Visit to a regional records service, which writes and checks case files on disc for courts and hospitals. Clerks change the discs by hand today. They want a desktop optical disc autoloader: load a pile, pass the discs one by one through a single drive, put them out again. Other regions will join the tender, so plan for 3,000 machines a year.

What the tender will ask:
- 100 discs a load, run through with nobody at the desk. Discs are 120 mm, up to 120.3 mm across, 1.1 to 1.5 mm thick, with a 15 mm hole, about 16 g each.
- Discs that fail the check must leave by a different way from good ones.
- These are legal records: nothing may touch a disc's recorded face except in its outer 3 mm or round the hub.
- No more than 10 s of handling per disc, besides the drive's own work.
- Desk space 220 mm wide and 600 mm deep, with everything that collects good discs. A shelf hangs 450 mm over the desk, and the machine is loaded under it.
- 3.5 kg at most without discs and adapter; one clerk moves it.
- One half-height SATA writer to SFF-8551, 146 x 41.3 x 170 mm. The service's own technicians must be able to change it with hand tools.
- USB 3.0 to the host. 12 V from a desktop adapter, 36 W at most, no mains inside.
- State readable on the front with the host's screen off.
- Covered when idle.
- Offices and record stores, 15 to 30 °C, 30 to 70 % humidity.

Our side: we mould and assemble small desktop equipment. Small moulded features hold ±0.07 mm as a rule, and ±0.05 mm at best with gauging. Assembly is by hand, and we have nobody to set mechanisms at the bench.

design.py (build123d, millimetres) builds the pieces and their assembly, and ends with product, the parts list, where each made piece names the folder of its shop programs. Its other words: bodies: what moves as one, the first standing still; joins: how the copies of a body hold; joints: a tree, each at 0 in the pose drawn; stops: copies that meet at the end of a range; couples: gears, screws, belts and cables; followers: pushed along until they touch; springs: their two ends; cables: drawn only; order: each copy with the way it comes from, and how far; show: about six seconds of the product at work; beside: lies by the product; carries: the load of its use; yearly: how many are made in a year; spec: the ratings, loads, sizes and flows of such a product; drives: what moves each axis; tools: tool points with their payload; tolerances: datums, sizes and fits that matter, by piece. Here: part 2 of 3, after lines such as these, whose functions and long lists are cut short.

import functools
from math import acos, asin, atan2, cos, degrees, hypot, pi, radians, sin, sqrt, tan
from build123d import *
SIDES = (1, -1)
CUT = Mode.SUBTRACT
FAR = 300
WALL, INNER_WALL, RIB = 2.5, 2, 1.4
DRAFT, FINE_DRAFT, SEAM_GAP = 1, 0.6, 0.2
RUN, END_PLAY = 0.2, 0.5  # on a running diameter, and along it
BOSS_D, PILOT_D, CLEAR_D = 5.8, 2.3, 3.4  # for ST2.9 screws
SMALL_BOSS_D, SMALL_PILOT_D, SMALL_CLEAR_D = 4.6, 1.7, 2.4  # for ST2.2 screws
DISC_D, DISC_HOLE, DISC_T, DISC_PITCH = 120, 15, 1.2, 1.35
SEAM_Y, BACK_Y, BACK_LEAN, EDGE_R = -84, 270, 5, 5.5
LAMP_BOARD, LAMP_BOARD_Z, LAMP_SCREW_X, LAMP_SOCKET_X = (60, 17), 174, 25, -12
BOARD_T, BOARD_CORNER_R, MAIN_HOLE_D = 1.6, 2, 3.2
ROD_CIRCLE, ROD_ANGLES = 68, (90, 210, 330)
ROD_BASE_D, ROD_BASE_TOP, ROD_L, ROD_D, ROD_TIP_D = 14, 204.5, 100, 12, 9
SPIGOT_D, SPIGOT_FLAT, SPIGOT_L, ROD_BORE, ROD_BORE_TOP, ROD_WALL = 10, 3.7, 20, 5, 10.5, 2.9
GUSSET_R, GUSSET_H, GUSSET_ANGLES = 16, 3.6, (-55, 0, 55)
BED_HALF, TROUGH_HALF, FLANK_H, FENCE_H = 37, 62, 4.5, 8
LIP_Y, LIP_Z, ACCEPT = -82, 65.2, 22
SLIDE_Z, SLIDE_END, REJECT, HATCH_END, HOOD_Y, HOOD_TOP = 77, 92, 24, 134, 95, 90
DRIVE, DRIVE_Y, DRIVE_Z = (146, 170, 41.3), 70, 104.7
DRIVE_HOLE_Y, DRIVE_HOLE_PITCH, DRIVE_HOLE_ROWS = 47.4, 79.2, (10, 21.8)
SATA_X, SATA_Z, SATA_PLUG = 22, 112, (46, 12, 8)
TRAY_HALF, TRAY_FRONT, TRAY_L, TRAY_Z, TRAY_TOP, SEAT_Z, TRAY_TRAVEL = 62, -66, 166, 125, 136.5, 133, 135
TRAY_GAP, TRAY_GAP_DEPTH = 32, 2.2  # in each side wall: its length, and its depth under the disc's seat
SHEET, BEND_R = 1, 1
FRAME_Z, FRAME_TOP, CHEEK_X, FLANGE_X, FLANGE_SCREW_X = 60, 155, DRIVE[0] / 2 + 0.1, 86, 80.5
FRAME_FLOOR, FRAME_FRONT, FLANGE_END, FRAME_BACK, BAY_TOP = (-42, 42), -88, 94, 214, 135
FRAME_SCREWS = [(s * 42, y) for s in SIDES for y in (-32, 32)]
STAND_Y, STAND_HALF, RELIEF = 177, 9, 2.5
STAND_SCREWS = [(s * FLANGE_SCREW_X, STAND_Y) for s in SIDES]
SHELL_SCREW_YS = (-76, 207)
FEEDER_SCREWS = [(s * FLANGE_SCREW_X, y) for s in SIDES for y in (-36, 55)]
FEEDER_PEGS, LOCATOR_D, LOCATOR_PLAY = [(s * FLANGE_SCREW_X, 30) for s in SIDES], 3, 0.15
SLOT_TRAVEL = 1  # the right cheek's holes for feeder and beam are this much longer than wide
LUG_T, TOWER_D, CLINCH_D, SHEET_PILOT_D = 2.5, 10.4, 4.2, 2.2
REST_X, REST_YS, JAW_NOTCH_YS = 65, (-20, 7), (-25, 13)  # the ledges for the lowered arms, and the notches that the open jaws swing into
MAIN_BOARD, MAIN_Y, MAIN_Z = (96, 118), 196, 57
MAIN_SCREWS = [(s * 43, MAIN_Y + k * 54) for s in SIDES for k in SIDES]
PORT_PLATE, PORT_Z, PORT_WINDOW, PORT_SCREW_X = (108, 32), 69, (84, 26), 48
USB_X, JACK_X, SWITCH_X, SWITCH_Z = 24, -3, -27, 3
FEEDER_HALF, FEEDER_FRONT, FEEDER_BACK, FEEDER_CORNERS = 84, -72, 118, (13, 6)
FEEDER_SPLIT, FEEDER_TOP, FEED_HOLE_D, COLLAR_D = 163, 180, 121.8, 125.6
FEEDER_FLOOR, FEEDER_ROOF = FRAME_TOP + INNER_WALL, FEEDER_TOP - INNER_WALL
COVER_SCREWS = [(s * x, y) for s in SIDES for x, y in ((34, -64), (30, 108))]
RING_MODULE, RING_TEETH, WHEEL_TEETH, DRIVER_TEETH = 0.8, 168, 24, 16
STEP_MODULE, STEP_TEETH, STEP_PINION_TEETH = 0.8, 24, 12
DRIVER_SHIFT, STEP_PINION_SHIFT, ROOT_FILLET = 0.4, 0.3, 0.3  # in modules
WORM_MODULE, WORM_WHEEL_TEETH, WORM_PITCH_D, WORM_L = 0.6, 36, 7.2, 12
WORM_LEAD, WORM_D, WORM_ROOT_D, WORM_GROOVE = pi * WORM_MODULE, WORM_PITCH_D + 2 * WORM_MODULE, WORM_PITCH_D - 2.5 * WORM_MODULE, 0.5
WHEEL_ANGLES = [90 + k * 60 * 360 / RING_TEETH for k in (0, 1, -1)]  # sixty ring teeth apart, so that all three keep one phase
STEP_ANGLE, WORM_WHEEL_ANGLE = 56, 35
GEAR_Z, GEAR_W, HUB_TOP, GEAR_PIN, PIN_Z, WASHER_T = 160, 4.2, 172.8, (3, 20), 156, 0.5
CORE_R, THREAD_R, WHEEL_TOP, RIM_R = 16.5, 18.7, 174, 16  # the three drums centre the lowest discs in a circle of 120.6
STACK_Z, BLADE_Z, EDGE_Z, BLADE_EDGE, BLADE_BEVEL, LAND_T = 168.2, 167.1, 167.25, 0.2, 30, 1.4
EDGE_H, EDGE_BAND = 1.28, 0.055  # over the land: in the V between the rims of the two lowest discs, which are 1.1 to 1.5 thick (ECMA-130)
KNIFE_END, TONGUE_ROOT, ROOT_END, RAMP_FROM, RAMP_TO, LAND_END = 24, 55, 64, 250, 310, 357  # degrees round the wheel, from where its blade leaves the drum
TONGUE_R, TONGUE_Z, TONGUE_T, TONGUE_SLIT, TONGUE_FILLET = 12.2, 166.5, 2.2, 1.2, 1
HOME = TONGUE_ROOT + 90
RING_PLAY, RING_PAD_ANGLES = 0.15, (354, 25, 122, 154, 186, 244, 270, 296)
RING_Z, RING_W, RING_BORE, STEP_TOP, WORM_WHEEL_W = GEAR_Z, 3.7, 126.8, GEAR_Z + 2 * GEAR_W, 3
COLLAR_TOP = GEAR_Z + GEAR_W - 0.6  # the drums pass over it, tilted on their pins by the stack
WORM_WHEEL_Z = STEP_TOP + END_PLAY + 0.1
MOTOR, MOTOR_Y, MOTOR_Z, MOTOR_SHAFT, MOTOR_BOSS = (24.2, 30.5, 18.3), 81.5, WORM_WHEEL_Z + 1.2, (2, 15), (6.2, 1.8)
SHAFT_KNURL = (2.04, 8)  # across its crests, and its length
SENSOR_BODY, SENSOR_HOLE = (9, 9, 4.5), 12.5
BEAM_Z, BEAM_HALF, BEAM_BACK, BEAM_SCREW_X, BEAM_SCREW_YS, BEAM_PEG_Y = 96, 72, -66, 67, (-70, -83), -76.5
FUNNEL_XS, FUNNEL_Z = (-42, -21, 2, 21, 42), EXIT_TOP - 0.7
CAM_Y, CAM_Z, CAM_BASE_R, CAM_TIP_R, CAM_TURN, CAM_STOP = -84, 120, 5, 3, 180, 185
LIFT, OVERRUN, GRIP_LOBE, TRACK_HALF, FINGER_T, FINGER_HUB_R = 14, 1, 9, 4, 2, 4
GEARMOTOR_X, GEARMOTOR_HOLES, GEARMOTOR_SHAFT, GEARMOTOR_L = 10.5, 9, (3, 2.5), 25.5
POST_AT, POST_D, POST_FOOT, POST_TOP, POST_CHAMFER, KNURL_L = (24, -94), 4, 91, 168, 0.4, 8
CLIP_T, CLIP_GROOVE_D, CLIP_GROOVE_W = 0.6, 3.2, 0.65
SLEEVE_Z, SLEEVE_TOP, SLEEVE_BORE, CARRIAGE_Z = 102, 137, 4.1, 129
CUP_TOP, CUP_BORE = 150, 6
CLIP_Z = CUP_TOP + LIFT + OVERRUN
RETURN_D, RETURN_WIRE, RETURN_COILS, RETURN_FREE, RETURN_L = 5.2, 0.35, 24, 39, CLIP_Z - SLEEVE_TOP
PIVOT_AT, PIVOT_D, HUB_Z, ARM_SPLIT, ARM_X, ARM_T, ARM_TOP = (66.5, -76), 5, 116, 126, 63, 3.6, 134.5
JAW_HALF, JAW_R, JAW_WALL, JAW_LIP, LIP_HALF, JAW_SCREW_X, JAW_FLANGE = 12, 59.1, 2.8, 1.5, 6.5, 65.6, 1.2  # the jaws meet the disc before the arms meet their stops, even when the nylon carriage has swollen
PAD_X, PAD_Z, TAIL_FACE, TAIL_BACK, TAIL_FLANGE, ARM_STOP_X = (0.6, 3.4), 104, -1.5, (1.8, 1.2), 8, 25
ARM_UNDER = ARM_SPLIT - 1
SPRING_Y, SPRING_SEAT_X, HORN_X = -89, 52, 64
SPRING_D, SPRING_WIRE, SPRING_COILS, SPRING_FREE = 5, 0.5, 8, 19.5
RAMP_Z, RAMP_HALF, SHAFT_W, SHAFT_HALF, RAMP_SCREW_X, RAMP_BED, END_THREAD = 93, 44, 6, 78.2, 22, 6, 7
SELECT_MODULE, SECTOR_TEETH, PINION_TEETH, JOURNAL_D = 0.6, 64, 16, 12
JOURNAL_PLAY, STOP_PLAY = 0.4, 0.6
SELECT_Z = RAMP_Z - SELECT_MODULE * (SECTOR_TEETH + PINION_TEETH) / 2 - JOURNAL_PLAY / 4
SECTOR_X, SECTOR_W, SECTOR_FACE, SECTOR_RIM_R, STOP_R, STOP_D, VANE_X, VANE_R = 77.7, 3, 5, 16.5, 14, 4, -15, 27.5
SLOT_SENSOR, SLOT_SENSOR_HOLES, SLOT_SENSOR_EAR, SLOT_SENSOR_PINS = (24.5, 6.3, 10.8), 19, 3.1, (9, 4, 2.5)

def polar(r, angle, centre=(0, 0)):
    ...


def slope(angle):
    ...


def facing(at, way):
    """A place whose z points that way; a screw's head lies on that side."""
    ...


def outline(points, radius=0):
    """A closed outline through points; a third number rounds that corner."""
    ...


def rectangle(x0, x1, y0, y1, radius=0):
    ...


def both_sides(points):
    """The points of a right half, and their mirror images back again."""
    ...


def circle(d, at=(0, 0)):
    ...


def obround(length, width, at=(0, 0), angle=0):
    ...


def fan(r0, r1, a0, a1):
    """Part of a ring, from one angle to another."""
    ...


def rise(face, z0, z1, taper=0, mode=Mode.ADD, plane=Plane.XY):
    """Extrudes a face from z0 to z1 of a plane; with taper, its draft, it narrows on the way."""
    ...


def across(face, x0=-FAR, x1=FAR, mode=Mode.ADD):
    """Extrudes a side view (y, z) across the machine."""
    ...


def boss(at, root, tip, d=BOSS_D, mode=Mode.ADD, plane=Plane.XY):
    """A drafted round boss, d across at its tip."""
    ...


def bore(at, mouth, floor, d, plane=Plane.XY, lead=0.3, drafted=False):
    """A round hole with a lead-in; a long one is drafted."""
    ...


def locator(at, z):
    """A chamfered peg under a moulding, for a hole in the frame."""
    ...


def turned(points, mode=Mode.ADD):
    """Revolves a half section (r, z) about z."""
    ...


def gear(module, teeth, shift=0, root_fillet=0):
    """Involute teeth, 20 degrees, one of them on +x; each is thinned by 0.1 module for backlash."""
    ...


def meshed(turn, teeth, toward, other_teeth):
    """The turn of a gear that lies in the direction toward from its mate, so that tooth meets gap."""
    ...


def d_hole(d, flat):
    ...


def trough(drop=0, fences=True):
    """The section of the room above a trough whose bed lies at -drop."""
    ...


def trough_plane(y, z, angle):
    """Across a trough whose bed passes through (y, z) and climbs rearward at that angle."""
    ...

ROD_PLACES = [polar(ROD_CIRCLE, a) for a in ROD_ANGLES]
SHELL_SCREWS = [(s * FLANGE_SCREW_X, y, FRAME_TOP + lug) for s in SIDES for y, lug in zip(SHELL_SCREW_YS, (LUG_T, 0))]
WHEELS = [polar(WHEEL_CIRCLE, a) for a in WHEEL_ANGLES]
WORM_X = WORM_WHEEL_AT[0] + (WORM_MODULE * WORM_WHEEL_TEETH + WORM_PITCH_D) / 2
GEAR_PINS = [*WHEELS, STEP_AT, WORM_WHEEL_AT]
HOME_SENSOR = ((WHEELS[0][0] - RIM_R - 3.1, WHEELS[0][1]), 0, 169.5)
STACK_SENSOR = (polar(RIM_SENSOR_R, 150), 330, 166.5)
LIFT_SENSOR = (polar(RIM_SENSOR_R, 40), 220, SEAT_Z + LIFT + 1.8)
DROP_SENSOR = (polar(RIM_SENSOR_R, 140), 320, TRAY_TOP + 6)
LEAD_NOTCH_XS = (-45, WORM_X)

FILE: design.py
def sensor_screw(sensor):
    return polar(SENSOR_HOLE, sensor[1] + 180, sensor[0])


def cassette(inset=0):
    front_r, back_r = (r - inset for r in FEEDER_CORNERS)
    return outline(both_sides([(FEEDER_HALF - inset, FEEDER_FRONT + inset, front_r), (FEEDER_HALF - inset, FEEDER_BACK - inset, back_r)]))


def make_feeder_base():
    with BuildPart() as base:
        rise(cassette(), FEEDER_SPLIT, FRAME_TOP, DRAFT)
        rise(cassette(INNER_WALL), FEEDER_SPLIT, FEEDER_FLOOR, DRAFT, CUT)
        # the ring lies on ribs round the feed hole's collar; a pad behind each mesh, and more between them, keep it round and centred
        boss((0, 0), FEEDER_FLOOR, COLLAR_TOP, COLLAR_D)
        for a in range(15, 360, 30):
            rise(Rot(0, 0, a) * rectangle(COLLAR_D / 2 - 1, RING_BORE / 2 + 3, -RIB / 2, RIB / 2), FEEDER_FLOOR, RING_Z, DRAFT)
        for a in (*WHEEL_ANGLES, STEP_ANGLE, *RING_PAD_ANGLES):
            rise(fan(COLLAR_D / 2 - 1, RING_BORE / 2 - RING_PLAY, a - 3, a + 3), FEEDER_FLOOR, RING_Z + RING_W - 0.3, FINE_DRAFT)
        boss((0, 0), FRAME_TOP, GEAR_Z + GEAR_W, FEED_HOLE_D + 0.6, CUT)
        for at in GEAR_PINS:
            rise(circle(6.4, at), FEEDER_FLOOR, GEAR_Z - WASHER_T)
            bore(at, GEAR_Z - WASHER_T, PIN_Z, GEAR_PIN[0] - 0.04)
        # the motor's cradle: a notched wall at each end and two saddles
        for y in (MOTOR_Y - 1.8, MOTOR_Y + MOTOR[1]):
            rise(rectangle(WORM_X - 6, WORM_X + 6, y, y + 1.8), FEEDER_FLOOR, MOTOR_Z + 2, FINE_DRAFT)
            rise(obround(20, MOTOR_BOSS[0], (WORM_X, MOTOR_Z + 10 - MOTOR_BOSS[0] / 2), 90), -y + 0.1, -y - 1.9, mode=CUT, plane=Plane.XZ)
        for y in (MOTOR_Y + 6, MOTOR_Y + MOTOR[1] - 6):
            rise(rectangle(WORM_X - 9, WORM_X + 9, y - RIB / 2, y + RIB / 2), FEEDER_FLOOR, MOTOR_Z - MOTOR[2] / 2, FINE_DRAFT)
        for sensor in (HOME_SENSOR, STACK_SENSOR, LIFT_SENSOR, DROP_SENSOR):
            boss(sensor_screw(sensor), FEEDER_FLOOR - 1, sensor[2], SMALL_BOSS_D)
            bore(sensor_screw(sensor), sensor[2], FEEDER_FLOOR if sensor[2] > FRAME_TOP else FRAME_TOP + 0.4, SMALL_PILOT_D)
        for at in FEEDER_SCREWS:
            rise(circle(BOSS_D, at), FEEDER_FLOOR, FEEDER_SPLIT - 0.2, FINE_DRAFT)
            bore(at, FRAME_TOP, FEEDER_SPLIT, PILOT_D)
        for at in COVER_SCREWS:
            bore(at, FRAME_TOP, FEEDER_FLOOR, CLEAR_D, lead=0)
        for at in FEEDER_PEGS:
            locator(at, FRAME_TOP)
    return base.part


def collar_windows(mode, grow=0):
    """For the wheels and for the stack's sensor."""
    for at in WHEELS:
        boss(at, GEAR_Z, WHEEL_TOP + 1 + grow, 2 * (THREAD_R + 0.6 + grow), mode)
    rise(Rot(0, 0, STACK_SENSOR[1] + 180) * rectangle(55, 65, -5.2 - grow, 5.2 + grow), GEAR_Z, STACK_SENSOR[2] + 5 + grow, DRAFT, mode)


def lead_notches(mode, grow=0):
    for x in LEAD_NOTCH_XS:
        rise(rectangle(x - 11.5 - grow, x + 11.5 + grow, FEEDER_BACK - 4, FEEDER_BACK + 1), FEEDER_SPLIT, MOTOR_Z + 2.4 + grow, 3, mode)


def make_feeder_cover():
    with BuildPart() as collar:
        boss((0, 0), FEEDER_ROOF, GEAR_Z + GEAR_W, COLLAR_D)
        collar_windows(CUT)
    with BuildPart() as cover:
        rise(cassette(), FEEDER_SPLIT, FEEDER_TOP, DRAFT)
        rise(cassette(INNER_WALL), FEEDER_SPLIT, FEEDER_ROOF, DRAFT, CUT)
        add(collar.part)
        # lead-ins at the hole's mouth and at the tops of the rod bases leave no ledge for a disc to hang on
        rise(circle(FEED_HOLE_D + 3.2), FEEDER_TOP, FEEDER_ROOF - 0.5, 35, CUT)
        for at, a in zip(ROD_PLACES, ROD_ANGLES):
            rise(circle(36, at), FEEDER_ROOF, FEEDER_ROOF - 1.2, 30)
            boss(at, FEEDER_ROOF - 1, ROD_BASE_TOP, ROD_BASE_D)
            for turn in GUSSET_ANGLES:
                rise(Pos(*at) * Rot(0, 0, a + turn) * rectangle(SPIGOT_D / 2 + 1, GUSSET_R, -1.1, 1.1), FEEDER_TOP, FEEDER_TOP + GUSSET_H, DRAFT)
            rise(Pos(*at) * Rot(0, 0, a + 90) * d_hole(SPIGOT_D, SPIGOT_D / 2 + SPIGOT_FLAT), ROD_BASE_TOP, FEEDER_TOP, FINE_DRAFT, CUT)
        boss((0, 0), ROD_BASE_TOP, GEAR_Z + GEAR_W, FEED_HOLE_D, CUT)
        rise(circle(2 * ROD_CIRCLE - ROD_D + RUN), ROD_BASE_TOP, ROD_BASE_TOP - 3, 20, CUT)
        for at in GEAR_PINS:
            boss(at, FEEDER_ROOF, HUB_TOP + END_PLAY, 6)
            bore(at, HUB_TOP + END_PLAY, FEEDER_ROOF - 1.3, GEAR_PIN[0] + RUN)
        for at in COVER_SCREWS:
            boss(at, FEEDER_ROOF, FEEDER_FLOOR, BOSS_D - 0.2)
            bore(at, FEEDER_FLOOR, FEEDER_ROOF, PILOT_D)
        # the roof is raised over the motor, and holds it down
        for wall, mode in ((INNER_WALL, Mode.ADD), (0, CUT)):
            rise(rectangle(WORM_X - 10 - wall, WORM_X + 10 + wall, MOTOR_Y - END_PLAY - wall, MOTOR_Y + MOTOR[1] + END_PLAY + wall), FEEDER_ROOF + wall, MOTOR_Z + MOTOR[2] / 2 + wall, DRAFT, mode)
        lead_notches(CUT)
    return cover.part


LAND_Z, THREAD_T = EDGE_Z - EDGE_H, STACK_Z - BLADE_Z
TONGUE_TOP, SLIT_R, SLIT_FROM = TONGUE_Z + TONGUE_T, TONGUE_R - TONGUE_SLIT / 2, LAND_END - 360


def thread_run(a0, a1, start, end, r=THREAD_R, mode=Mode.ADD):
    """A length of a feed wheel's thread; start and end are its underside and top at the two angles."""
    sections = []
    for k in range(5):
        low, high = (u + (v - u) * k / 4 for u, v in zip(start, end))
        sections.append(Rot(0, 0, a0 + (a1 - a0) * k / 4) * (Plane.XZ * rectangle(CORE_R - 0.8, r, low, high)))
    return loft(sections, mode=mode)


def blade_relief():
    """What is taken off the ledge to make the blade: a round edge between two bevels, which winds out of the drum and thickens into the ledge's rim."""
    start = CORE_R - 0.05
    low, tip, high = (polar(BLADE_EDGE / 2, a, (-BLADE_EDGE / 2, EDGE_Z)) for a in (BLADE_BEVEL - 90, 0, 90 - BLADE_BEVEL))
    under, over = ((x - abs(to - z) / slope(BLADE_BEVEL), to) for (x, z), to in ((low, BLADE_Z - 0.3), (high, STACK_Z + 0.3)))
    with BuildSketch() as section:
        with BuildLine():
            ThreePointArc(low, tip, high)
            Polyline(high, over, (THREAD_R, over[1]), (THREAD_R, under[1]), under, low)
        make_face()
    places = [Rot(0, 0, a) * Pos(start + (THREAD_R - start) * a / KNIFE_END, 0) for a in range(0, 2 * KNIFE_END + 1, KNIFE_END // 3)]
    return loft([place * (Plane.XZ * section.face()) for place in places], mode=CUT)


def tongue_window(face, far):
    """Cuts the drum away under or over the tongue, from its tip to a fillet at its root."""
    with BuildPart() as window:
        rise(fan(SLIT_R, THREAD_R + 1, SLIT_FROM + 1, TONGUE_ROOT), face, far, -DRAFT)
        fillet(window.edges().sort_by_distance((*polar(CORE_R, TONGUE_ROOT), face))[0], TONGUE_FILLET)
    return add(window.part, mode=CUT)


def tongue_slit():
    """It frees the tongue's tip and its inner side, and ends in a round."""
    with BuildSketch() as slit:
        add(fan(TONGUE_R - TONGUE_SLIT, TONGUE_R, SLIT_FROM, TONGUE_ROOT))
        add(circle(TONGUE_SLIT, polar(SLIT_R, TONGUE_ROOT)))
        add(Rot(0, 0, SLIT_FROM) * rectangle(SLIT_R, THREAD_R + 1, 0, TONGUE_SLIT))
    return slit.face()


def make_feed_wheel():
    """The ramp lowers the stack on the level land, and the blade's edge enters the V between the rims of the two lowest discs.
    The blade stands on a springy tongue, cut free from the drum, and follows the V up or down. Its bevel lifts the stack on the ledge as the land leaves the lowest disc."""
    web, land_under, root_top = GEAR_Z + GEAR_W, LAND_Z - LAND_T, TONGUE_TOP + TONGUE_FILLET + 0.3
    with BuildPart() as ledge:
        rise(fan(CORE_R - 0.8, THREAD_R, 0.3, RAMP_FROM), BLADE_Z, STACK_Z)
        blade_relief()
    with BuildPart() as wheel:
        rise(Rot(0, 0, HOME + 180 / WHEEL_TEETH) * gear(RING_MODULE, WHEEL_TEETH), GEAR_Z, web)
        turned([(0, web), (CORE_R - 0.05, web), (CORE_R, LAND_Z + 0.5), (CORE_R - 0.03, STACK_Z + 0.5), (RIM_R, WHEEL_TOP), (RIM_R - 1.4, WHEEL_TOP), (RIM_R - 1.6, web + 1.6), (0, web + 1.6)])
        rise(circle(14), web + 1.6, GEAR_Z + 1.5, DRAFT, CUT)
        boss((0, 0), GEAR_Z + 1, HUB_TOP, 6)
        for a in (110, 230, 350):  # the last rib backs the land's end
            rise(Rot(0, 0, a) * rectangle(2.5, RIM_R - 1, -0.65, 0.65), web + 0.5, HUB_TOP - 2, FINE_DRAFT)
            rise(Rot(0, 0, a) * rectangle(2.5, 7.5, -0.7, 0.7), GEAR_Z + 1, web + 0.5, FINE_DRAFT)
        add(ledge.part)
        thread_run(RAMP_FROM, RAMP_TO, (BLADE_Z, STACK_Z), (land_under, LAND_Z))
        rise(fan(CORE_R - 0.8, THREAD_R, RAMP_TO, LAND_END), land_under, LAND_Z)
        # the tongue keeps the drum's face, and a block on the web carries its root
        rise(fan(SLIT_R, CORE_R - 0.8, 0, TONGUE_ROOT + 3), web + 1, root_top)
        rise(fan(SLIT_R - TONGUE_SLIT - 0.4, CORE_R - 0.8, TONGUE_ROOT, ROOT_END), web + 1, root_top, FINE_DRAFT)
        tongue_window(TONGUE_Z, web)
        tongue_window(TONGUE_TOP, WHEEL_TOP)
        rise(tongue_slit(), web, WHEEL_TOP, -FINE_DRAFT, CUT)
        # the window's end has a lead-in for the discs; it is the timing mark, and the edge that the home sensor sees
        rise(Rot(0, 0, TONGUE_ROOT) * outline([(RIM_R - 0.6, -0.5), (CORE_R + 0.5, -0.5), (CORE_R + 0.5, 2.7)]), WHEEL_TOP, root_top, DRAFT, CUT)
        bore((0, 0), GEAR_Z, HUB_TOP, GEAR_PIN[0] + RUN)
    return wheel.part


def make_ring_gear():
    with BuildPart() as ring:
        rise(gear(RING_MODULE, RING_TEETH), 0, RING_W)
        bore((0, 0), 0, RING_W, RING_BORE)
    return ring.part


DRIVER_TURN = meshed(0, RING_TEETH, STEP_ANGLE, DRIVER_TEETH)
STEP_PINION_TURN = meshed(0, STEP_TEETH, WORM_WHEEL_ANGLE, STEP_PINION_TEETH)


def make_step_gear():
    web = GEAR_Z + GEAR_W
    with BuildPart() as step:
        rise(Rot(0, 0, DRIVER_TURN) * gear(RING_MODULE, DRIVER_TEETH, DRIVER_SHIFT, ROOT_FILLET), GEAR_Z, web)
        rise(gear(STEP_MODULE, STEP_TEETH, 0, ROOT_FILLET), web, STEP_TOP)
        # both gears are cored to the web between them
        rise(circle(7.2), GEAR_Z, web, FINE_DRAFT, CUT)
        rise(circle(12.8), STEP_TOP, web + INNER_WALL, DRAFT, CUT)
        boss((0, 0), web, GEAR_Z, 5)
        boss((0, 0), web + INNER_WALL, HUB_TOP, 5.4)
        bore((0, 0), GEAR_Z, HUB_TOP, GEAR_PIN[0] + RUN)
    return step.part


def make_worm_wheel():
    with BuildPart() as wheel:
        rise(gear(WORM_MODULE, WORM_WHEEL_TEETH), WORM_WHEEL_Z, WORM_WHEEL_Z + WORM_WHEEL_W)
        rise(Rot(0, 0, STEP_PINION_TURN) * gear(STEP_MODULE, STEP_PINION_TEETH, STEP_PINION_SHIFT, ROOT_FILLET), WORM_WHEEL_Z, GEAR_Z + GEAR_W - 0.5)
        rise(circle(5.8), GEAR_Z + GEAR_W - 0.5, GEAR_Z, DRAFT)
        boss((0, 0), WORM_WHEEL_Z, HUB_TOP, 5.6)
        bore((0, 0), GEAR_Z, HUB_TOP, GEAR_PIN[0] + RUN)
    return wheel.part


WORM_BORE = MOTOR_SHAFT[0]  # reamed, and pressed on the shaft's knurl


def make_worm():
    """Single start, right hand; at half its length the groove lies on -x."""
    root_r, out_r = WORM_ROOT_D / 2, WORM_D / 2 + 0.2
    mouth = WORM_GROOVE / 2 + (out_r - root_r) * slope(20)
    with BuildPart() as groove:
        sweep(Plane.XZ * outline([(root_r, -WORM_GROOVE / 2), (out_r, -mouth), (out_r, mouth), (root_r, WORM_GROOVE / 2)]), Edge.make_helix(WORM_LEAD, WORM_LEAD, root_r), is_frenet=True)
    with BuildPart() as worm:
        turned([(WORM_BORE / 2, 0), (WORM_D / 2, 0), (WORM_D / 2, WORM_L), (WORM_BORE / 2, WORM_L)])
        for k in range(-4, 5):
            add(Pos(0, 0, WORM_L / 2 + (k - 0.5) * WORM_LEAD) * groove.part, mode=CUT)
    return worm.part


def make_feed_motor():
    width, length, flats = MOTOR
    with BuildPart() as motor:
        rise(circle(width), 0, -length)
        rise(rectangle(-width, width, -flats / 2, flats / 2), 0, -length, mode=Mode.INTERSECT)
        rise(circle(MOTOR_BOSS[0]), MOTOR_BOSS[1], -length - MOTOR_BOSS[1])
        for s in SIDES:
            rise(rectangle(s * 8.3, s * 8.7, -1, 1), -length, -length - 2)
        rise(circle(MOTOR_SHAFT[0] + 0.06), MOTOR_BOSS[1], 4 - length, mode=CUT)
    return motor.part


def make_feed_motor_shaft():
    with BuildPart() as shaft:
        rise(circle(MOTOR_SHAFT[0]), 4 - MOTOR[1], MOTOR_SHAFT[1])
        rise(circle(SHAFT_KNURL[0]), MOTOR_SHAFT[1] - 1 - SHAFT_KNURL[1], MOTOR_SHAFT[1] - 1)
    return shaft.part

def make_reflective_sensor():
    """It looks along +x and lies on z = 0."""
    length, width, height = SENSOR_BODY
    with BuildPart() as sensor:
        rise(rectangle(-length, 0, -width / 2, width / 2), 0, height)
        rise(rectangle(-SENSOR_HOLE - 3.5, -length, -3, 3), 0, 2)
        bore((-SENSOR_HOLE, 0), 0, 2, SMALL_CLEAR_D, lead=0)
        for s in SIDES:
            bore((s * 2.2, height / 2), 0, -0.6, 3, Plane.YZ, 0)
    return sensor.part


def make_slot_sensor():
    """TCST2103: the gap is 3.1 wide and the beam lies 8.2 above the seat; its four pins and their sleeves stand under it."""
    length, width, height = SLOT_SENSOR
    with BuildPart() as sensor:
        rise(rectangle(-length / 2, length / 2, -width / 2, width / 2, 2), 0, SLOT_SENSOR_EAR)
        rise(rectangle(-6, 6, -width / 2, width / 2), 0, height)
        rise(obround(*SLOT_SENSOR_PINS[:2]), 0, -SLOT_SENSOR_PINS[2])
        rise(rectangle(-1.55, 1.55, -width, width), SLOT_SENSOR_EAR, height, mode=CUT)
        for s in SIDES:
            bore((s * SLOT_SENSOR_HOLES / 2, 0), 0, SLOT_SENSOR_EAR, 3.3, lead=0)
    return sensor.part


# ---------------------------------------------------------------- lifter

FINGER_X = -TRACK_HALF - FINGER_T / 2
MOTOR_WALL = (GEARMOTOR_X - INNER_WALL, GEARMOTOR_X)
MOTOR_SEAT_Z = (CAM_Z - 7, CAM_Z + 7)
CAM_SENSOR_SCREW = (FINGER_X - SLOT_SENSOR_HOLES / 2, CAM_Y)
BEAM_UNDER = BEAM_Z - WALL
BEAM_SCREWS, BEAM_PEGS = [(s * BEAM_SCREW_X, y) for s in SIDES for y in BEAM_SCREW_YS], [(s * BEAM_SCREW_X, BEAM_PEG_Y) for s in SIDES]
POSTS = [(s * POST_AT[0], POST_AT[1]) for s in SIDES]
FINGER_REACH = LIFT + CAM_BASE_R - CAM_TIP_R
CAM_STOP_Y = CAM_Y + CAM_TIP_R + FINGER_REACH * sin(radians(CAM_STOP - CAM_TURN))
# The lobe, drawn at its full throw, holds each arm open by this angle; a shut arm lies on its stop, clear of the cam
PAD_LEVER, PAD_FACE = PIVOT_AT[0] - PAD_X[1], CAM_Y + CAM_BASE_R + END_PLAY - PIVOT_AT[1]
PAD_THROW = CAM_Y + GRIP_LOBE + CAM_TIP_R - PIVOT_AT[1] - 0.12
JAW_OPEN = degrees(asin(PAD_THROW / hypot(PAD_LEVER, PAD_FACE)) - atan2(PAD_FACE, PAD_LEVER))


def gearmotor_holes(at=(0, 0), angle=0):
    """N20 face: the shaft's boss and two M1.6 screws."""
    return [(at, 4.2), *((polar(GEARMOTOR_HOLES / 2, angle + a, at), 1.8) for a in (0, 180))]


def motor_seat():
    return Pos(CAM_Y, 0) * outline(both_sides([(5.3, MOTOR_SEAT_Z[0]), (5.1, MOTOR_SEAT_Z[1])]))


def make_lifter_beam():
    with BuildPart() as funnel:  # ribs that lead a bouncing disc's nose under the exit's upper edge
        for x in FUNNEL_XS:
            rise(rectangle(x - 0.9, x + 0.9, SEAM_Y + 0.4, BEAM_BACK), BEAM_UNDER, FUNNEL_Z, FINE_DRAFT)
        across(outline([(BEAM_BACK - 0.2, BEAM_UNDER), (SEAM_Y + 1.8, FUNNEL_Z), (SEAM_Y, FUNNEL_Z), (SEAM_Y, BEAM_UNDER)]), mode=Mode.INTERSECT)
    with BuildPart() as beam:
        rise(outline(both_sides([(BEAM_HALF, BEAM_BACK), (BEAM_HALF, FRAME_FRONT, 2), (54, -95, 5), (28, -98.5, 5)])), BEAM_UNDER, BEAM_Z)
        rise(rectangle(-62, 62, BEAM_BACK - 2, BEAM_BACK - 0.2), BEAM_Z, BEAM_Z + 5.5, DRAFT)
        add(funnel.part)
        # its ends lie on the frame's seats, located by a peg each
        for at in BEAM_SCREWS:
            boss(at, BEAM_Z, BEAM_Z + 7)
            bore(at, BEAM_UNDER, BEAM_Z + 7, PILOT_D, drafted=True)
        for at in BEAM_PEGS:
            locator(at, BEAM_UNDER)
        # the cam's sensor slides in against a rib, its pins in a notch
        half_x, half_y = (side / 2 + END_PLAY for side in SLOT_SENSOR_PINS[:2])
        rise(rectangle(FINGER_X - half_x, FINGER_X + half_x, -100, CAM_Y + half_y), BEAM_UNDER, BEAM_Z, mode=CUT)
        boss(CAM_SENSOR_SCREW, BEAM_UNDER, BEAM_Z - 7.5)
        rise(circle(PILOT_D, CAM_SENSOR_SCREW), BEAM_Z, BEAM_Z - 7.5, FINE_DRAFT, CUT)
        rise(rectangle(FINGER_X - 10, FINGER_X + 10, CAM_Y + SLOT_SENSOR[1] / 2, CAM_Y + SLOT_SENSOR[1] / 2 + RIB), BEAM_Z, BEAM_Z + 2)
        # sockets for the guide posts' knurled feet, with six crush ribs; their tops are the carriage's lower stop
        for at in POSTS:
            boss(at, BEAM_Z, SLEEVE_Z, POST_D + 3.6)
            boss(at, BEAM_UNDER, POST_FOOT - 1.6, POST_D + 3.4)
            bore(at, SLEEVE_Z, POST_FOOT, POST_D - 0.06)
            for a in range(0, 360, 60):
                boss(polar(POST_D / 2 - 0.35, a, at), SLEEVE_Z, POST_FOOT, 1.1, CUT)
        # the gearmotor's wall and its gusset
        x0, x1 = MOTOR_WALL
        rise(rectangle(x0 - 0.4, x1 + 0.4, CAM_Y - 5.6, CAM_Y + 5.6), BEAM_Z, MOTOR_SEAT_Z[0], DRAFT)
        across(motor_seat(), x0, x1)
        rise(rectangle(x1, x1 + 14, CAM_Y - 0.9, CAM_Y + 0.9), BEAM_Z, MOTOR_SEAT_Z[0] - 1, FINE_DRAFT)
        for at, d in gearmotor_holes((CAM_Y, CAM_Z), 90):
            bore(at, x1, x0, d, Plane.YZ, 0)
    return beam.part


def lobe(reach, base_r=CAM_BASE_R):
    """A cam's outline: the base circle, and a nose whose centre lies on +x."""
    a = degrees(acos((base_r - CAM_TIP_R) / reach))
    with BuildSketch() as sketch:
        with BuildLine():
            ThreePointArc(polar(base_r, a), (-base_r, 0), polar(base_r, -a))
            ThreePointArc(polar(CAM_TIP_R, a, (reach, 0)), (reach + CAM_TIP_R, 0), polar(CAM_TIP_R, -a, (reach, 0)))
            for way in SIDES:
                Line(polar(base_r, way * a), polar(CAM_TIP_R, way * a, (reach, 0)))
        make_face()
    return sketch.face()


def shaft_socket():
    return d_hole(GEARMOTOR_SHAFT[0] - 0.02, GEARMOTOR_SHAFT[1] - 0.01)


def make_lift_cam():
    """Over the first 74 degrees the lobe lets the jaws close; from 97 to 180 the finger lifts them; at 185 it meets the carriage's lug."""
    with BuildPart() as cam:
        rise(Rot(0, 0, -90) * lobe(FINGER_REACH, FINGER_HUB_R), -TRACK_HALF, -TRACK_HALF - FINGER_T)
        rise(lobe(GRIP_LOBE), -TRACK_HALF, TRACK_HALF, FINE_DRAFT)
        boss((0, 0), TRACK_HALF, MOTOR_WALL[0] - 0.5, 5.3)
        rise(obround(5, 3.4, (GRIP_LOBE - 2.2, 0)), TRACK_HALF, 1.5 - TRACK_HALF, DRAFT, CUT)
        rise(shaft_socket(), MOTOR_WALL[0], 0, mode=CUT)
        rise(circle(2.6), -TRACK_HALF - FINGER_T, -1.5, DRAFT, CUT)
    return cam.part


def make_guide_post():
    r, groove_r, length, clip = POST_D / 2, CLIP_GROOVE_D / 2, POST_TOP - POST_FOOT, CLIP_Z - POST_FOOT
    with BuildPart() as post:
        turned([(0, 0), (r, 0), (r, clip), (groove_r, clip), (groove_r, clip + CLIP_GROOVE_W), (r, clip + CLIP_GROOVE_W), (r, length), (0, length)])
        ends = post.edges().filter_by(GeomType.CIRCLE).sort_by(Axis.Z)
        chamfer([ends[0], ends[-1]], POST_CHAMFER)
    return post.part


PEG, CARRIAGE_MID = (3.4, 2.5), CARRIAGE_Z + WALL / 2


def make_carriage():
    top = CARRIAGE_Z + WALL
    with BuildPart() as carriage:
        rise(outline(both_sides([(71, -71.5, 2), (71, -81, 2), (SPRING_SEAT_X, -84.5), (SPRING_SEAT_X, -96, 2), (12, -103, 3)])), CARRIAGE_Z, top)
        for y, half in ((-74, 68), (POST_AT[1], SPRING_SEAT_X - 2)):
            rise(rectangle(-half, half, y - 0.8, y + 0.8), top, top + 4.5, DRAFT)
        # the rib that the cam's finger lifts, a cheek that keeps the cam on its shaft, and the lug that stops the finger short of the left arm's tail
        cheek, rib_z, back = FINGER_X - FINGER_T / 2 - END_PLAY, CAM_Z + CAM_BASE_R, PIVOT_AT[1] + TAIL_FACE - 0.3
        rise(rectangle(cheek - 0.5, FINGER_X + 0.9, -102, CAM_STOP_Y + 0.5), CARRIAGE_Z, rib_z, DRAFT)
        rise(rectangle(cheek - 1.5, cheek + 0.1, -94, back - 0.1), CARRIAGE_Z, CAM_Z - 4, FINE_DRAFT)
        rise(rectangle(cheek - 0.7, FINGER_X + 0.6, CAM_STOP_Y + 0.05, back), CARRIAGE_Z, rib_z - CAM_TIP_R - 1, FINE_DRAFT)
        for s in SIDES:
            at, pivot = (s * POST_AT[0], POST_AT[1]), (s * PIVOT_AT[0], PIVOT_AT[1])
            boss(at, CARRIAGE_Z, SLEEVE_Z, POST_D + 4)
            # the return spring's cup, whose rim is the upper stop; the shut arm's stop
            boss(at, top, CUP_TOP, CUP_BORE + 2.8)
            rise(circle(CUP_BORE, at), CUP_TOP, SLEEVE_TOP, FINE_DRAFT, CUT)
            rise(rectangle(s * (ARM_STOP_X - 3), s * (ARM_STOP_X + 3), pivot[1] + TAIL_FACE - 2, pivot[1] + TAIL_FACE), CARRIAGE_Z, ARM_UNDER, FINE_DRAFT)
            rise(rectangle(s * (SPRING_SEAT_X - 2.8), s * (SPRING_SEAT_X - 0.05), SPRING_Y - 3.2, SPRING_Y + 3.2), CARRIAGE_Z, ARM_SPLIT - 3, FINE_DRAFT)
            rise(circle(PEG[0], (SPRING_Y, ARM_SPLIT)), s * (SPRING_SEAT_X - 1), s * (SPRING_SEAT_X + PEG[1]), plane=Plane.YZ)
            boss(pivot, CARRIAGE_Z, HUB_Z - 0.2, PIVOT_D - 0.25)
            bore(pivot, HUB_Z - 0.2, CARRIAGE_Z, SMALL_PILOT_D)
        # the left sleeve guides: 35 long and 19 from the finger, it can't lock below a friction of 0.8; the right one is a slot, so that nylon may swell; both are greased
        rise(circle(SLEEVE_BORE, POSTS[1]), SLEEVE_Z, SLEEVE_TOP, mode=CUT)
        for mouth in (SLEEVE_Z, SLEEVE_TOP):
            width = POST_D + RUN + 2 * abs(mouth - CARRIAGE_MID) * slope(FINE_DRAFT)
            rise(obround(width + 0.6, width, POSTS[0]), mouth, CARRIAGE_MID, FINE_DRAFT, CUT)
    return carriage.part


def make_arm(side=1):
    """A bell crank about its pivot, drawn closed: the tail rides on the cam, the horn takes the spring, the arm carries the jaw."""
    hub_top, reach, inner = CARRIAGE_Z - 0.2, -PIVOT_AT[1], ARM_X - PIVOT_AT[0]
    tip, seat = PAD_X[0] - PIVOT_AT[0], (JAW_SCREW_X - PIVOT_AT[0], reach)
    horn = Plane(Rot(0, 0, JAW_OPEN))
    horn_x, horn_y = HORN_X - PIVOT_AT[0], SPRING_Y - PIVOT_AT[1]
    with BuildPart() as tail:
        front = [(tip, TAIL_BACK[1]), (tip, PAD_FACE), (-PAD_LEVER, PAD_FACE), (-PAD_LEVER + 0.8, TAIL_FACE), (0, TAIL_FACE)]
        rise(outline([(0, TAIL_BACK[0]), *front]), ARM_SPLIT, PAD_Z, FINE_DRAFT)
        # a flange that widens toward the hub keeps the tail from bending under the spring
        rise(outline([(0, TAIL_FLANGE), (inner, TAIL_FLANGE), *front]), ARM_SPLIT, hub_top)
        rise(outline([(tip + 8, PAD_Z - 1), (tip + 22, HUB_Z - 2), (1, HUB_Z + 2), (1, PAD_Z - 1)]), -5, 5, mode=CUT, plane=Plane.XZ)
    with BuildPart() as arm:
        add(tail.part)
        rise(circle(PIVOT_D + 3.8), ARM_SPLIT, HUB_Z, FINE_DRAFT)
        rise(circle(PIVOT_D + 3.8), ARM_SPLIT, hub_top)
        rise(rectangle(inner, inner + ARM_T, 2, reach + 6), ARM_UNDER, hub_top)
        rise(rectangle(inner, inner + ARM_T, 7, reach + 6), hub_top, ARM_TOP, FINE_DRAFT)
        rise(circle(5, seat), ARM_UNDER, hub_top)
        rise(circle(5, seat), hub_top, ARM_TOP, FINE_DRAFT)
        bore(seat, ARM_TOP, ARM_SPLIT + 1, SMALL_PILOT_D)
        rise(rectangle(horn_x, horn_x + 3.2, horn_y - 3.2, -3), ARM_SPLIT - 2.8, hub_top, plane=horn)
        rise(circle(PEG[0], (horn_y, ARM_SPLIT)), horn_x + 1, horn_x - PEG[1], plane=Plane(horn.location * Plane.YZ.location))
        rise(circle(PIVOT_D + 0.2), hub_top, HUB_Z, FINE_DRAFT, CUT)
        if side < 0:
            mirror(about=Plane.YZ, mode=Mode.REPLACE)
    return arm.part


def make_right_arm():
    return make_arm(1)


def make_left_arm():
    return make_arm(-1)


def jaw_pocket():
    """It cores the jaw's back out to two ribs, which bear on the arm."""
    return rectangle(ARM_X - 2, ARM_X + 1, -4, 4)


def make_jaw():
    """About the disc's centre: its lip passes under the disc, and its wall presses the rim."""
    low, top, span = SEAT_Z - 1.5, ARM_TOP + JAW_FLANGE, degrees(asin(JAW_HALF / ARM_X))
    with BuildPart() as jaw:
        turned([(JAW_R - JAW_LIP, low), (JAW_R - JAW_LIP, SEAT_Z - 0.8), (JAW_R, SEAT_Z - 0.2), (JAW_R + 0.05, top), (JAW_R + JAW_WALL, top), (JAW_R + JAW_WALL + 0.1, low)])
        rise(fan(50, 70, -span, span), low, top, FINE_DRAFT, Mode.INTERSECT)
        for s in SIDES:  # the lip runs out toward both ends
            lip_x, end = sqrt((JAW_R - JAW_LIP) ** 2 - LIP_HALF ** 2), polar(JAW_R + 0.3, s * span)
            rise(outline([(lip_x, s * LIP_HALF), end, (50, end[1] + s), (50, s * LIP_HALF)]), low, top, mode=CUT)
        rise(rectangle(ARM_X - 2, ARM_X, -5.5, 5.5), low, ARM_TOP)
        rise(jaw_pocket(), low, ARM_TOP, DRAFT, CUT)
        rise(rectangle(ARM_X - 2, JAW_SCREW_X + 2.8, -5.5, 5.5), ARM_TOP, top)
        bore((JAW_SCREW_X, 0), ARM_TOP, top, SMALL_CLEAR_D, lead=0)
    return jaw.part


SPRING_L = HORN_X - SPRING_SEAT_X + 0.06


def coil(d, wire, length):
    with BuildPart() as spring:
        rise(circle(d), 0, length)
        rise(circle(d - 2 * wire), 0, length, mode=CUT)
    return spring.part


def make_jaw_spring():
    """4.6 N at the horn, 0.8 N on the disc's rim."""
    return coil(SPRING_D, SPRING_WIRE, SPRING_L)


def make_return_spring():
    """0.5 to 1.2 N; two of them keep the carriage on its cam."""
    return coil(RETURN_D, RETURN_WIRE, RETURN_L)


def make_gearmotor():
    """N20 size, with its encoder's board and magnet cap behind; the face lies at z = 0."""
    with BuildPart() as motor:
        rise(rectangle(-6, 6, -5, 5), 0, -9)
        with BuildSketch(Plane.XY.offset(-9)):
            Circle(6)
            Rectangle(12, 10, mode=Mode.INTERSECT)
        extrude(amount=-15)
        rise(circle(4), 0, 0.7)
        rise(rectangle(-6, 6, -5, 5, 1), -24, -GEARMOTOR_L)
        rise(circle(8), -GEARMOTOR_L, -GEARMOTOR_L - 4)
        for s in SIDES:
            bore((s * GEARMOTOR_HOLES / 2, 0), 0, -2.6, 1.6, lead=0)
        bore((0, 0), 0.7, -8, GEARMOTOR_SHAFT[0] + 0.06, lead=0)
    return motor.part


def make_gearmotor_shaft():
    with BuildPart() as shaft:
        rise(circle(GEARMOTOR_SHAFT[0]), -8, 2)
        rise(d_hole(*GEARMOTOR_SHAFT), 2, 10)
    return shaft.part


# ---------------------------------------------------------------- selector

SELECT_TURN = ACCEPT + REJECT
STOP_ANGLE = 90 + SELECT_TURN / 2
PINION_TURN = meshed(270, SECTOR_TEETH, 270, PINION_TEETH)
PINION_X = (SECTOR_X - 1.9, SECTOR_X - 0.7, SECTOR_X + SECTOR_FACE + 0.4)


def ramp_block(inset=0, mode=Mode.ADD):
    half, length = TROUGH_HALF + 2.4 - inset, RAMP_HALF + inset
    return rise(rectangle(-half, half, -length, length), SHAFT_W / 2 - inset, 20, DRAFT, mode)


def ramp_form(inset=0):
    """The ramp, level, with its axis at the origin; inset gives the room under it."""
    with BuildPart() as form:
        ramp_block(inset)
        rise(trough(inset, not inset), -100, 100, mode=CUT, plane=trough_plane(0, RAMP_BED, 0))
    return form.part


def make_ramp():
    seat = SHAFT_W / 2
    with BuildPart() as under:
        # two ribs flank the square shaft, on which four pads lie
        for s in SIDES:
            rise(rectangle(-TROUGH_HALF - 0.5, TROUGH_HALF + 0.5, s * (seat - 0.08), s * (seat + 1.7)), RAMP_BED + 5, -1.5, FINE_DRAFT)
            rise(rectangle(s * RAMP_SCREW_X - 5, s * RAMP_SCREW_X + 5, -seat - 1, seat + 1), RAMP_BED, seat)
            rise(rectangle(s * 56 - 0.8, s * 56 + 0.8, -seat - 1, seat + 1), RAMP_BED + 5, seat, DRAFT)
        # the vane that stands in the sensor's gap while the ramp leads to the front
        y, z = polar(VANE_R, 270 - ACCEPT)
        with BuildPart():
            rise(rectangle(VANE_X - 1, VANE_X + 1, -20, -seat - 1), RAMP_BED, z, FINE_DRAFT)
            across(outline([(-19, RAMP_BED), (y - 2.5, z + 1), (y + 2, z + 0.1), (-seat - 1.2, -1), (-seat - 1.2, RAMP_BED)]), mode=Mode.INTERSECT)
        rise(trough(INNER_WALL / 2, False), -100, 100, mode=CUT, plane=trough_plane(0, RAMP_BED, 0))
    with BuildPart() as ramp:
        add(ramp_form())
        add(ramp_form(INNER_WALL), mode=CUT)
        add(under.part)
        with Locations(*[(s * RAMP_SCREW_X, 0, RAMP_BED) for s in SIDES]):
            CounterSinkHole(CLEAR_D / 2, 3.4, RAMP_BED - seat, 90)
    return ramp.part


def make_ramp_shaft():
    with BuildPart() as shaft:
        Box(2 * SHAFT_HALF, SHAFT_W, SHAFT_W)
        with Locations(*[(s * RAMP_SCREW_X, 0, SHAFT_W / 2) for s in SIDES]):
            Hole(1.5)
        with Locations(*[facing((s * SHAFT_HALF, 0, 0), (s, 0, 0)) for s in SIDES]):
            Hole(1.5, END_THREAD)
    return shaft.part


def journal():
    """The hub that runs in the frame's cheek, with a shoulder outside it."""
    shoulder = CHEEK_X + SHEET + JOURNAL_PLAY
    turned([(0, CHEEK_X - 1.8), (JOURNAL_D / 2 - 0.4, CHEEK_X - 1.8), (JOURNAL_D / 2, CHEEK_X - 1.4), (JOURNAL_D / 2, shoulder), (JOURNAL_D / 2 + 1, shoulder), (JOURNAL_D / 2 + 1.1, SECTOR_X), (0, SECTOR_X)])


def square_socket(angle=0):
    """It keys the hub on the shaft; a screw through its floor holds it there."""
    half = SHAFT_W / 2 + 0.08
    for grow, floor, taper in ((0, SHAFT_HALF, FINE_DRAFT), (0.6, CHEEK_X - 1.3, 45)):
        rise(Rot(0, 0, angle) * rectangle(-half - grow, half + grow, -half - grow, half + grow), CHEEK_X - 2, floor, taper, CUT)
    bore((0, 0), SECTOR_X + SECTOR_W, SHAFT_HALF, CLEAR_D, lead=0)


def sector_teeth(inner_r):
    with BuildSketch() as sketch:
        add(Rot(0, 0, 270) * gear(SELECT_MODULE, SECTOR_TEETH))
        add(fan(inner_r, 30, 270 - 2.5 * 360 / SECTOR_TEETH, 270 + 10.5 * 360 / SECTOR_TEETH), mode=Mode.INTERSECT)
    return sketch.face()


def make_sector_gear():
    peg = polar(STOP_R, STOP_ANGLE)
    with BuildPart() as sector:
        with BuildSketch(Plane.XY.offset(SECTOR_X)):
            add(sector_teeth(1))
            Circle(JOURNAL_D / 2 + 1.5)
            add(obround(STOP_R + 7, 7, polar(STOP_R / 2, STOP_ANGLE), STOP_ANGLE))
        extrude(amount=SECTOR_W)
        rise(sector_teeth(SECTOR_RIM_R), SECTOR_X + SECTOR_W, SECTOR_X + SECTOR_FACE)
        journal()
        boss(peg, SECTOR_X, CHEEK_X - 0.3, STOP_D - 0.05)
        square_socket(ACCEPT)
    return sector.part


def make_ramp_bush():
    with BuildPart() as bush:
        journal()
        rise(circle(JOURNAL_D - 1), SECTOR_X, SECTOR_X + SECTOR_W, DRAFT)
        square_socket()
    return bush.part


def make_pinion():
    """Its flange runs behind the sector's teeth and keeps it on the shaft."""
    with BuildPart() as pinion:
        rise(circle(13), *PINION_X[:2])
        rise(Rot(0, 0, PINION_TURN) * gear(SELECT_MODULE, PINION_TEETH), *PINION_X[1:])
        rise(shaft_socket(), *PINION_X[::2], mode=CUT)
    return pinion.part


# ---------------------------------------------------------------- steel and boards

REST_Z = ARM_UNDER - 0.1
RAIL_X, SEAT_X = DRIVE[0] / 2 - 9, BEAM_SCREW_X - 6
# Tabs that are folded off each cheek: from y, to y, height of the cheek's edge, height of the tab's upper face, x of its end
BEAM_SEAT = (FRAME_FRONT, BEAM_BACK + 2, BEAM_UNDER + RELIEF, BEAM_UNDER, SEAT_X)
ARM_REST = (*REST_YS, REST_Z - 4, REST_Z, REST_X)
DRIVE_RAILS = [(*ys, DRIVE_Z + RELIEF, DRIVE_Z, RAIL_X) for ys in ((DRIVE_Y, STAND_Y - STAND_HALF - RELIEF), (STAND_Y + STAND_HALF + RELIEF, FRAME_BACK))]
STAND_FOOT = (STAND_Y - STAND_HALF, STAND_Y + STAND_HALF, FRAME_Z + 6, FRAME_Z + SHEET, FLANGE_X)
TABS = [BEAM_SEAT, ARM_REST, *DRIVE_RAILS, STAND_FOOT]


def cheek_corners():
    """The cheek from the side; what reaches past the floor or the top is folded there."""
    low, high, rail, (stand_0, stand_1, stand_z), ear = FRAME_Z - 5, FRAME_TOP + 5, DRIVE_Z + RELIEF, STAND_FOOT[:3], 2 * SHELL_SCREW_YS[1] - FRAME_BACK
    under = [(FRAME_FRONT, BEAM_SEAT[2]), (BEAM_SEAT[1] + RELIEF, BEAM_SEAT[2], 1), (BEAM_SEAT[1] + RELIEF, 78), (FRAME_FLOOR[0], FRAME_Z + 7), (FRAME_FLOOR[0], low), (FRAME_FLOOR[1], low), (FRAME_FLOOR[1], FRAME_Z + 7),
             (DRIVE_Y - RELIEF, 84), (DRIVE_Y - RELIEF, rail, 1), (stand_0, rail, 1), (stand_0, stand_z), (stand_1, stand_z), (stand_1, rail, 1), (FRAME_BACK, rail)]
    over = [(FRAME_BACK, high), (ear, high), (ear, BAY_TOP, 3), (FLANGE_END, BAY_TOP, 3), (FLANGE_END, high), (JAW_NOTCH_YS[1], high), (JAW_NOTCH_YS[1], ARM_REST[2], 2),
            (JAW_NOTCH_YS[0], ARM_REST[2], 2), (JAW_NOTCH_YS[0], high), (-82, high), (-82, 112), (FRAME_FRONT, 106)]
    return under + over


def bent(points):
    """The section of a strip whose outer face runs through points; the metal lies to their left."""
    outer, inner, last = [], [], len(points) - 1
    for k, p in enumerate(map(Vector, points)):
        ways = [(Vector(points[i + 1]) - Vector(points[i])).normalized() for i in (k - 1, k) if 0 <= i < last]
        q = p + sum((Vector(-w.Y, w.X) for w in ways), Vector()) * SHEET
        radii = (0, 0) if len(ways) == 1 else (BEND_R + SHEET, BEND_R) if ways[0].cross(ways[1]).Z > 0 else (BEND_R, BEND_R + SHEET)
        outer.append((p.X, p.Y, radii[0]))
        inner.append((q.X, q.Y, radii[1]))
    return outline(outer + inner[::-1])


def cheek_openings(side):
    """In (y, z): the ramp's bearing, the drive's screws; on the right the stop's slot and the gearmotor's holes."""
    openings = [circle(JOURNAL_D + JOURNAL_PLAY, (0, RAMP_Z)), *(circle(CLEAR_D, (y, z)) for s, y, z in DRIVE_HOLES[::2] if s == side)]
    if side > 0:
        short = degrees((STOP_PLAY - 0.1) / 2 / STOP_R)
        with BuildSketch() as slot:
            SlotArc(Edge.make_circle(STOP_R, Plane(origin=(0, RAMP_Z, 0)), STOP_ANGLE - SELECT_TURN + short, STOP_ANGLE - short), STOP_D + STOP_PLAY)
        openings += [slot.face(), *(circle(d, at) for at, d in gearmotor_holes((0, SELECT_Z)))]
    return openings


def floor_openings():
    return [*(circle(CLINCH_D, at) for at in FRAME_SCREWS), *(circle(SHEET_PILOT_D, (VANE_X + s * SLOT_SENSOR_HOLES / 2, 0)) for s in SIDES), obround(SLOT_SENSOR_PINS[0] + 3.4, SLOT_SENSOR_PINS[1] + 2.4, (VANE_X, 0))]


def seat_holes(side):
    """Screws' and pegs' holes in the top flanges, the beam's seat and the stand's foot: height of that face, place, outline.
    Round holes on the left locate feeder and beam; on the right, slots across the machine keep them square and take up the width."""
    screw = circle(CLEAR_D)
    seat_screw, peg = (obround(d + SLOT_TRAVEL, d) if side > 0 else circle(d) for d in (CLEAR_D, LOCATOR_D + LOCATOR_PLAY))
    rows = ((FRAME_TOP, [at[:2] for at in SHELL_SCREWS], screw), (FRAME_TOP, FEEDER_SCREWS, seat_screw), (FRAME_TOP, FEEDER_PEGS, peg),
            (BEAM_UNDER, BEAM_SCREWS, seat_screw), (BEAM_UNDER, BEAM_PEGS, peg), (STAND_FOOT[3], STAND_SCREWS, screw))
    return [(z, at, hole) for z, places, hole in rows for at in places if at[0] * side > 0]


def make_frame():
    with BuildPart() as frame:
        wall, under = CHEEK_X + SHEET, FRAME_TOP - SHEET
        rise(bent([(-FLANGE_X, under), (-wall, under), (-wall, FRAME_Z), (wall, FRAME_Z), (wall, under), (FLANGE_X, under)]), -FAR, FAR, plane=Plane.XZ)
        across(outline(cheek_corners()), mode=Mode.INTERSECT)
        # seats for the beam, ledges on which the lowered arms slide, rails on which the drive slides in and lies, and the rear stands' feet
        for s in SIDES:
            for y0, y1, edge, top, end in TABS:
                x, z = wall if edge < top else CHEEK_X, top - SHEET if end > wall else top
                rise(bent([(s * x, edge), (s * x, z), (s * end, z)][::s]), -y0, -y1, plane=Plane.XZ)
        for opening in floor_openings():
            rise(opening, FRAME_Z, FRAME_Z + SHEET, mode=CUT)
        for s in SIDES:
            for opening in cheek_openings(s):
                across(opening, s * CHEEK_X, s * wall, CUT)
            for z, at, hole in seat_holes(s):
                rise(Pos(*at) * hole, z - SHEET, z, mode=CUT)
    return frame.part


def port_plate_outline():
    """Seen from behind: USB 3.0 type B, a 5.5 x 2.1 socket with an M8 thread, and a 19 x 13 rocker."""
    with BuildSketch() as sketch:
        RectangleRounded(*PORT_PLATE, 2)
        with Locations((-USB_X, MAIN_Z + BOARD_T + 6.5 - PORT_Z)):
            Rectangle(13.4, 14.4, mode=CUT)
        with Locations((-JACK_X, SWITCH_Z)):
            Circle(4.1, mode=CUT)
        with Locations((-SWITCH_X, SWITCH_Z)):
            Rectangle(19.1, 12.8, mode=CUT)
        with Locations(*[(s * PORT_SCREW_X, 0) for s in SIDES]):
            Circle(CLINCH_D / 2, mode=CUT)
    return sketch.face()


def make_port_plate():
    with BuildPart() as plate:
        rise(port_plate_outline(), 0, SHEET)
    return plate.part


def make_main_board():
    with BuildPart() as board:
        with BuildSketch():
            RectangleRounded(*MAIN_BOARD, BOARD_CORNER_R)
            with Locations(*[(x, y - MAIN_Y) for x, y in MAIN_SCREWS]):
                Circle(MAIN_HOLE_D / 2, mode=CUT)
        extrude(amount=BOARD_T)
    return board.part


def make_lamp_board():
    with BuildPart() as board:
        with BuildSketch():
            RectangleRounded(*LAMP_BOARD, BOARD_CORNER_R)
            with Locations(*[(s * LAMP_SCREW_X, 0) for s in SIDES]):
                Circle(SMALL_CLEAR_D / 2, mode=CUT)
        extrude(amount=BOARD_T)
    return board.part


# ---------------------------------------------------------------- the bought drive

DRIVE_HOLES = [(s, DRIVE_Y + DRIVE_HOLE_Y + k * DRIVE_HOLE_PITCH, DRIVE_Z + row) for s in SIDES for k in (0, 1) for row in DRIVE_HOLE_ROWS]
TRAY_BACK, DRIVE_BACK = TRAY_FRONT + TRAY_L, DRIVE_Y + DRIVE[1]


def make_optical_drive():
    half, top, clamp_y = DRIVE[0] / 2, DRIVE_Z + DRIVE[2], TRAY_TRAVEL
    with BuildPart() as drive:
        rise(rectangle(-half, half, DRIVE_Z, top, 1), -DRIVE_Y, -DRIVE_BACK, plane=Plane.XZ)
        # the tray's bay and the grooves whose ends stop it
        rise(rectangle(-TRAY_HALF - 0.1, TRAY_HALF + 0.1, DRIVE_Y, TRAY_BACK + TRAY_TRAVEL), TRAY_Z - 0.1, TRAY_TOP + 0.2, mode=CUT)
        rise(rectangle(-TRAY_HALF - 2.2, TRAY_HALF + 2.2, TRAY_BACK - 6, TRAY_BACK + TRAY_TRAVEL), TRAY_Z + 1.9, TRAY_Z + 5.1, mode=CUT)
        # the disc clamp's recess and the beads of the cover
        rise(circle(46, (0, clamp_y)), top, top - 1.2, 30, CUT)
        for a in (30, 150, 230, 310):
            rise(obround(26, 11, polar(45, a, (0, clamp_y)), a), top, top - 0.8, 30, CUT)
        for s, y, z in DRIVE_HOLES:
            bore((y, z), s * half, s * (half - 6), 3, Plane.YZ, 0)
        rise(rectangle(SATA_X - 21, SATA_X + 21, DRIVE_BACK - 5, DRIVE_BACK), SATA_Z - 2.5, SATA_Z + 2.5, mode=CUT)
    return drive.part


def make_drive_tray():
    with BuildPart() as tray:
        rise(rectangle(-TRAY_HALF, TRAY_HALF, TRAY_FRONT, TRAY_BACK), TRAY_Z, TRAY_TOP)
        rise(rectangle(-TRAY_HALF - 2, TRAY_HALF + 2, TRAY_BACK - 6, TRAY_BACK), TRAY_Z + 2, TRAY_Z + 5)
        # seats for 120 and 80 mm discs, the pickup's window, and the autoloader version's gaps for the jaws, which end above the guide rails
        turned([(0, SEAT_Z - 1.6), (40.5, SEAT_Z - 1.6), (41, SEAT_Z - 0.5), (58, SEAT_Z - 0.5), (58.5, SEAT_Z), (DISC_D / 2 + 0.6, SEAT_Z), (DISC_D / 2 + 1.6, TRAY_TOP), (0, TRAY_TOP)], CUT)
        for s in SIDES:
            rise(rectangle(s * 56, s * 70, -TRAY_GAP / 2, TRAY_GAP / 2), SEAT_Z - TRAY_GAP_DEPTH, TRAY_TOP, mode=CUT)
        rise(outline(both_sides([(27, -27, 26), (27, 72, 4)])), TRAY_Z, TRAY_TOP, mode=CUT)
    return tray.part


def make_sata_plug():
    width, depth, height = SATA_PLUG
    with BuildPart() as plug:
        rise(rectangle(-width / 2, width / 2, 0, depth, 1), -height / 2, height / 2)
        rise(rectangle(-21.01, 21.01, -5, 0), -2.51, 2.51)
    return plug.part


# ---------------------------------------------------------------- standard parts


def make_tapping_screw(d, length, head_d):
    h = 0.83 * d
    with BuildPart() as screw:
        turned([(0, -length), (0.1 * d, -length), (d / 2, 0.8 * d - length), (d / 2, 0), (head_d / 2, 0), (head_d / 2, 0.55 * h), (0.62 * d, h), (0, h)])
        cross_recess(d, h)
    return screw.part


def cross_recess(d, top):
    for a in (0, 90):
        rise(Rot(0, 0, a) * rectangle(-0.48 * d, 0.48 * d, -0.1 * d, 0.1 * d), top, top - 0.4 * d, mode=CUT)


def make_pan_screw(d, length, head_d, h):
    with BuildPart() as screw:
        turned([(0, -length), (0.38 * d, -length), (d / 2, 0.12 * d - length), (d / 2, 0), (head_d / 2, 0), (head_d / 2, 0.45 * h), (0.3 * head_d, h), (0, h)])
        cross_recess(d, h)
    return screw.part

def make_countersunk_screw():
    with BuildPart() as screw:
        turned([(0, -8), (1.15, -8), (1.5, -7.65), (1.5, -1.86), (3.36, 0), (0, 0)])
        with BuildSketch():
            RegularPolygon(1, 6, major_radius=False)
        extrude(amount=-1.2, mode=CUT)
    return screw.part


def make_dowel(d, length):
    with BuildPart() as dowel:
        turned([(0, 0), (d / 2 - 0.3, 0), (d / 2, 0.3), (d / 2, length - 0.3), (d / 2 - 0.3, length), (0, length)])
    return dowel.part


def make_washer():
    with BuildPart() as washer:
        turned([(1.6, 0), (3.5, 0), (3.5, WASHER_T), (1.6, WASHER_T)])
    return washer.part


def make_e_clip():
    with BuildPart() as clip:
        turned([(CLIP_GROOVE_D / 2, 0), (3.5, 0), (3.5, CLIP_T), (CLIP_GROOVE_D / 2, CLIP_T)])
        rise(rectangle(0, 4, -1.35, 1.35), 0, CLIP_T, mode=CUT)
    return clip.part


def make_clinch_nut():
    with BuildPart() as nut:
        turned([(1.5, -0.9), (CLINCH_D / 2, -0.9), (CLINCH_D / 2, 0), (3.15, 0), (3.15, 1.5), (1.5, 1.5)])
    return nut.part


def make_cable_clip():
    """Its sticky face lies on x = 0, and its hook opens upward."""
    with BuildPart() as clip:
        rise(outline([(0, -6), (0, 6), (-1, 6), (-1, -2.5), (-7, -2.5), (-7, 3), (-3, 3), (-3, 4), (-8, 4), (-8, -3.5), (-1, -3.5), (-1, -6)]), -5, 5, plane=Plane.XZ)
    return clip.part


def make_ribbon_clip():
    """Its sticky face lies on z = 0, and its tongue under the ribbon."""
    with BuildPart() as clip:
        rise(outline([(-4.5, 0), (4.5, 0), (4.5, -3.2), (-4, -3.2), (-4, -2.4), (3.5, -2.4), (3.5, -0.8), (-4.5, -0.8)]), -5, 5, plane=Plane.XZ)
    return clip.part
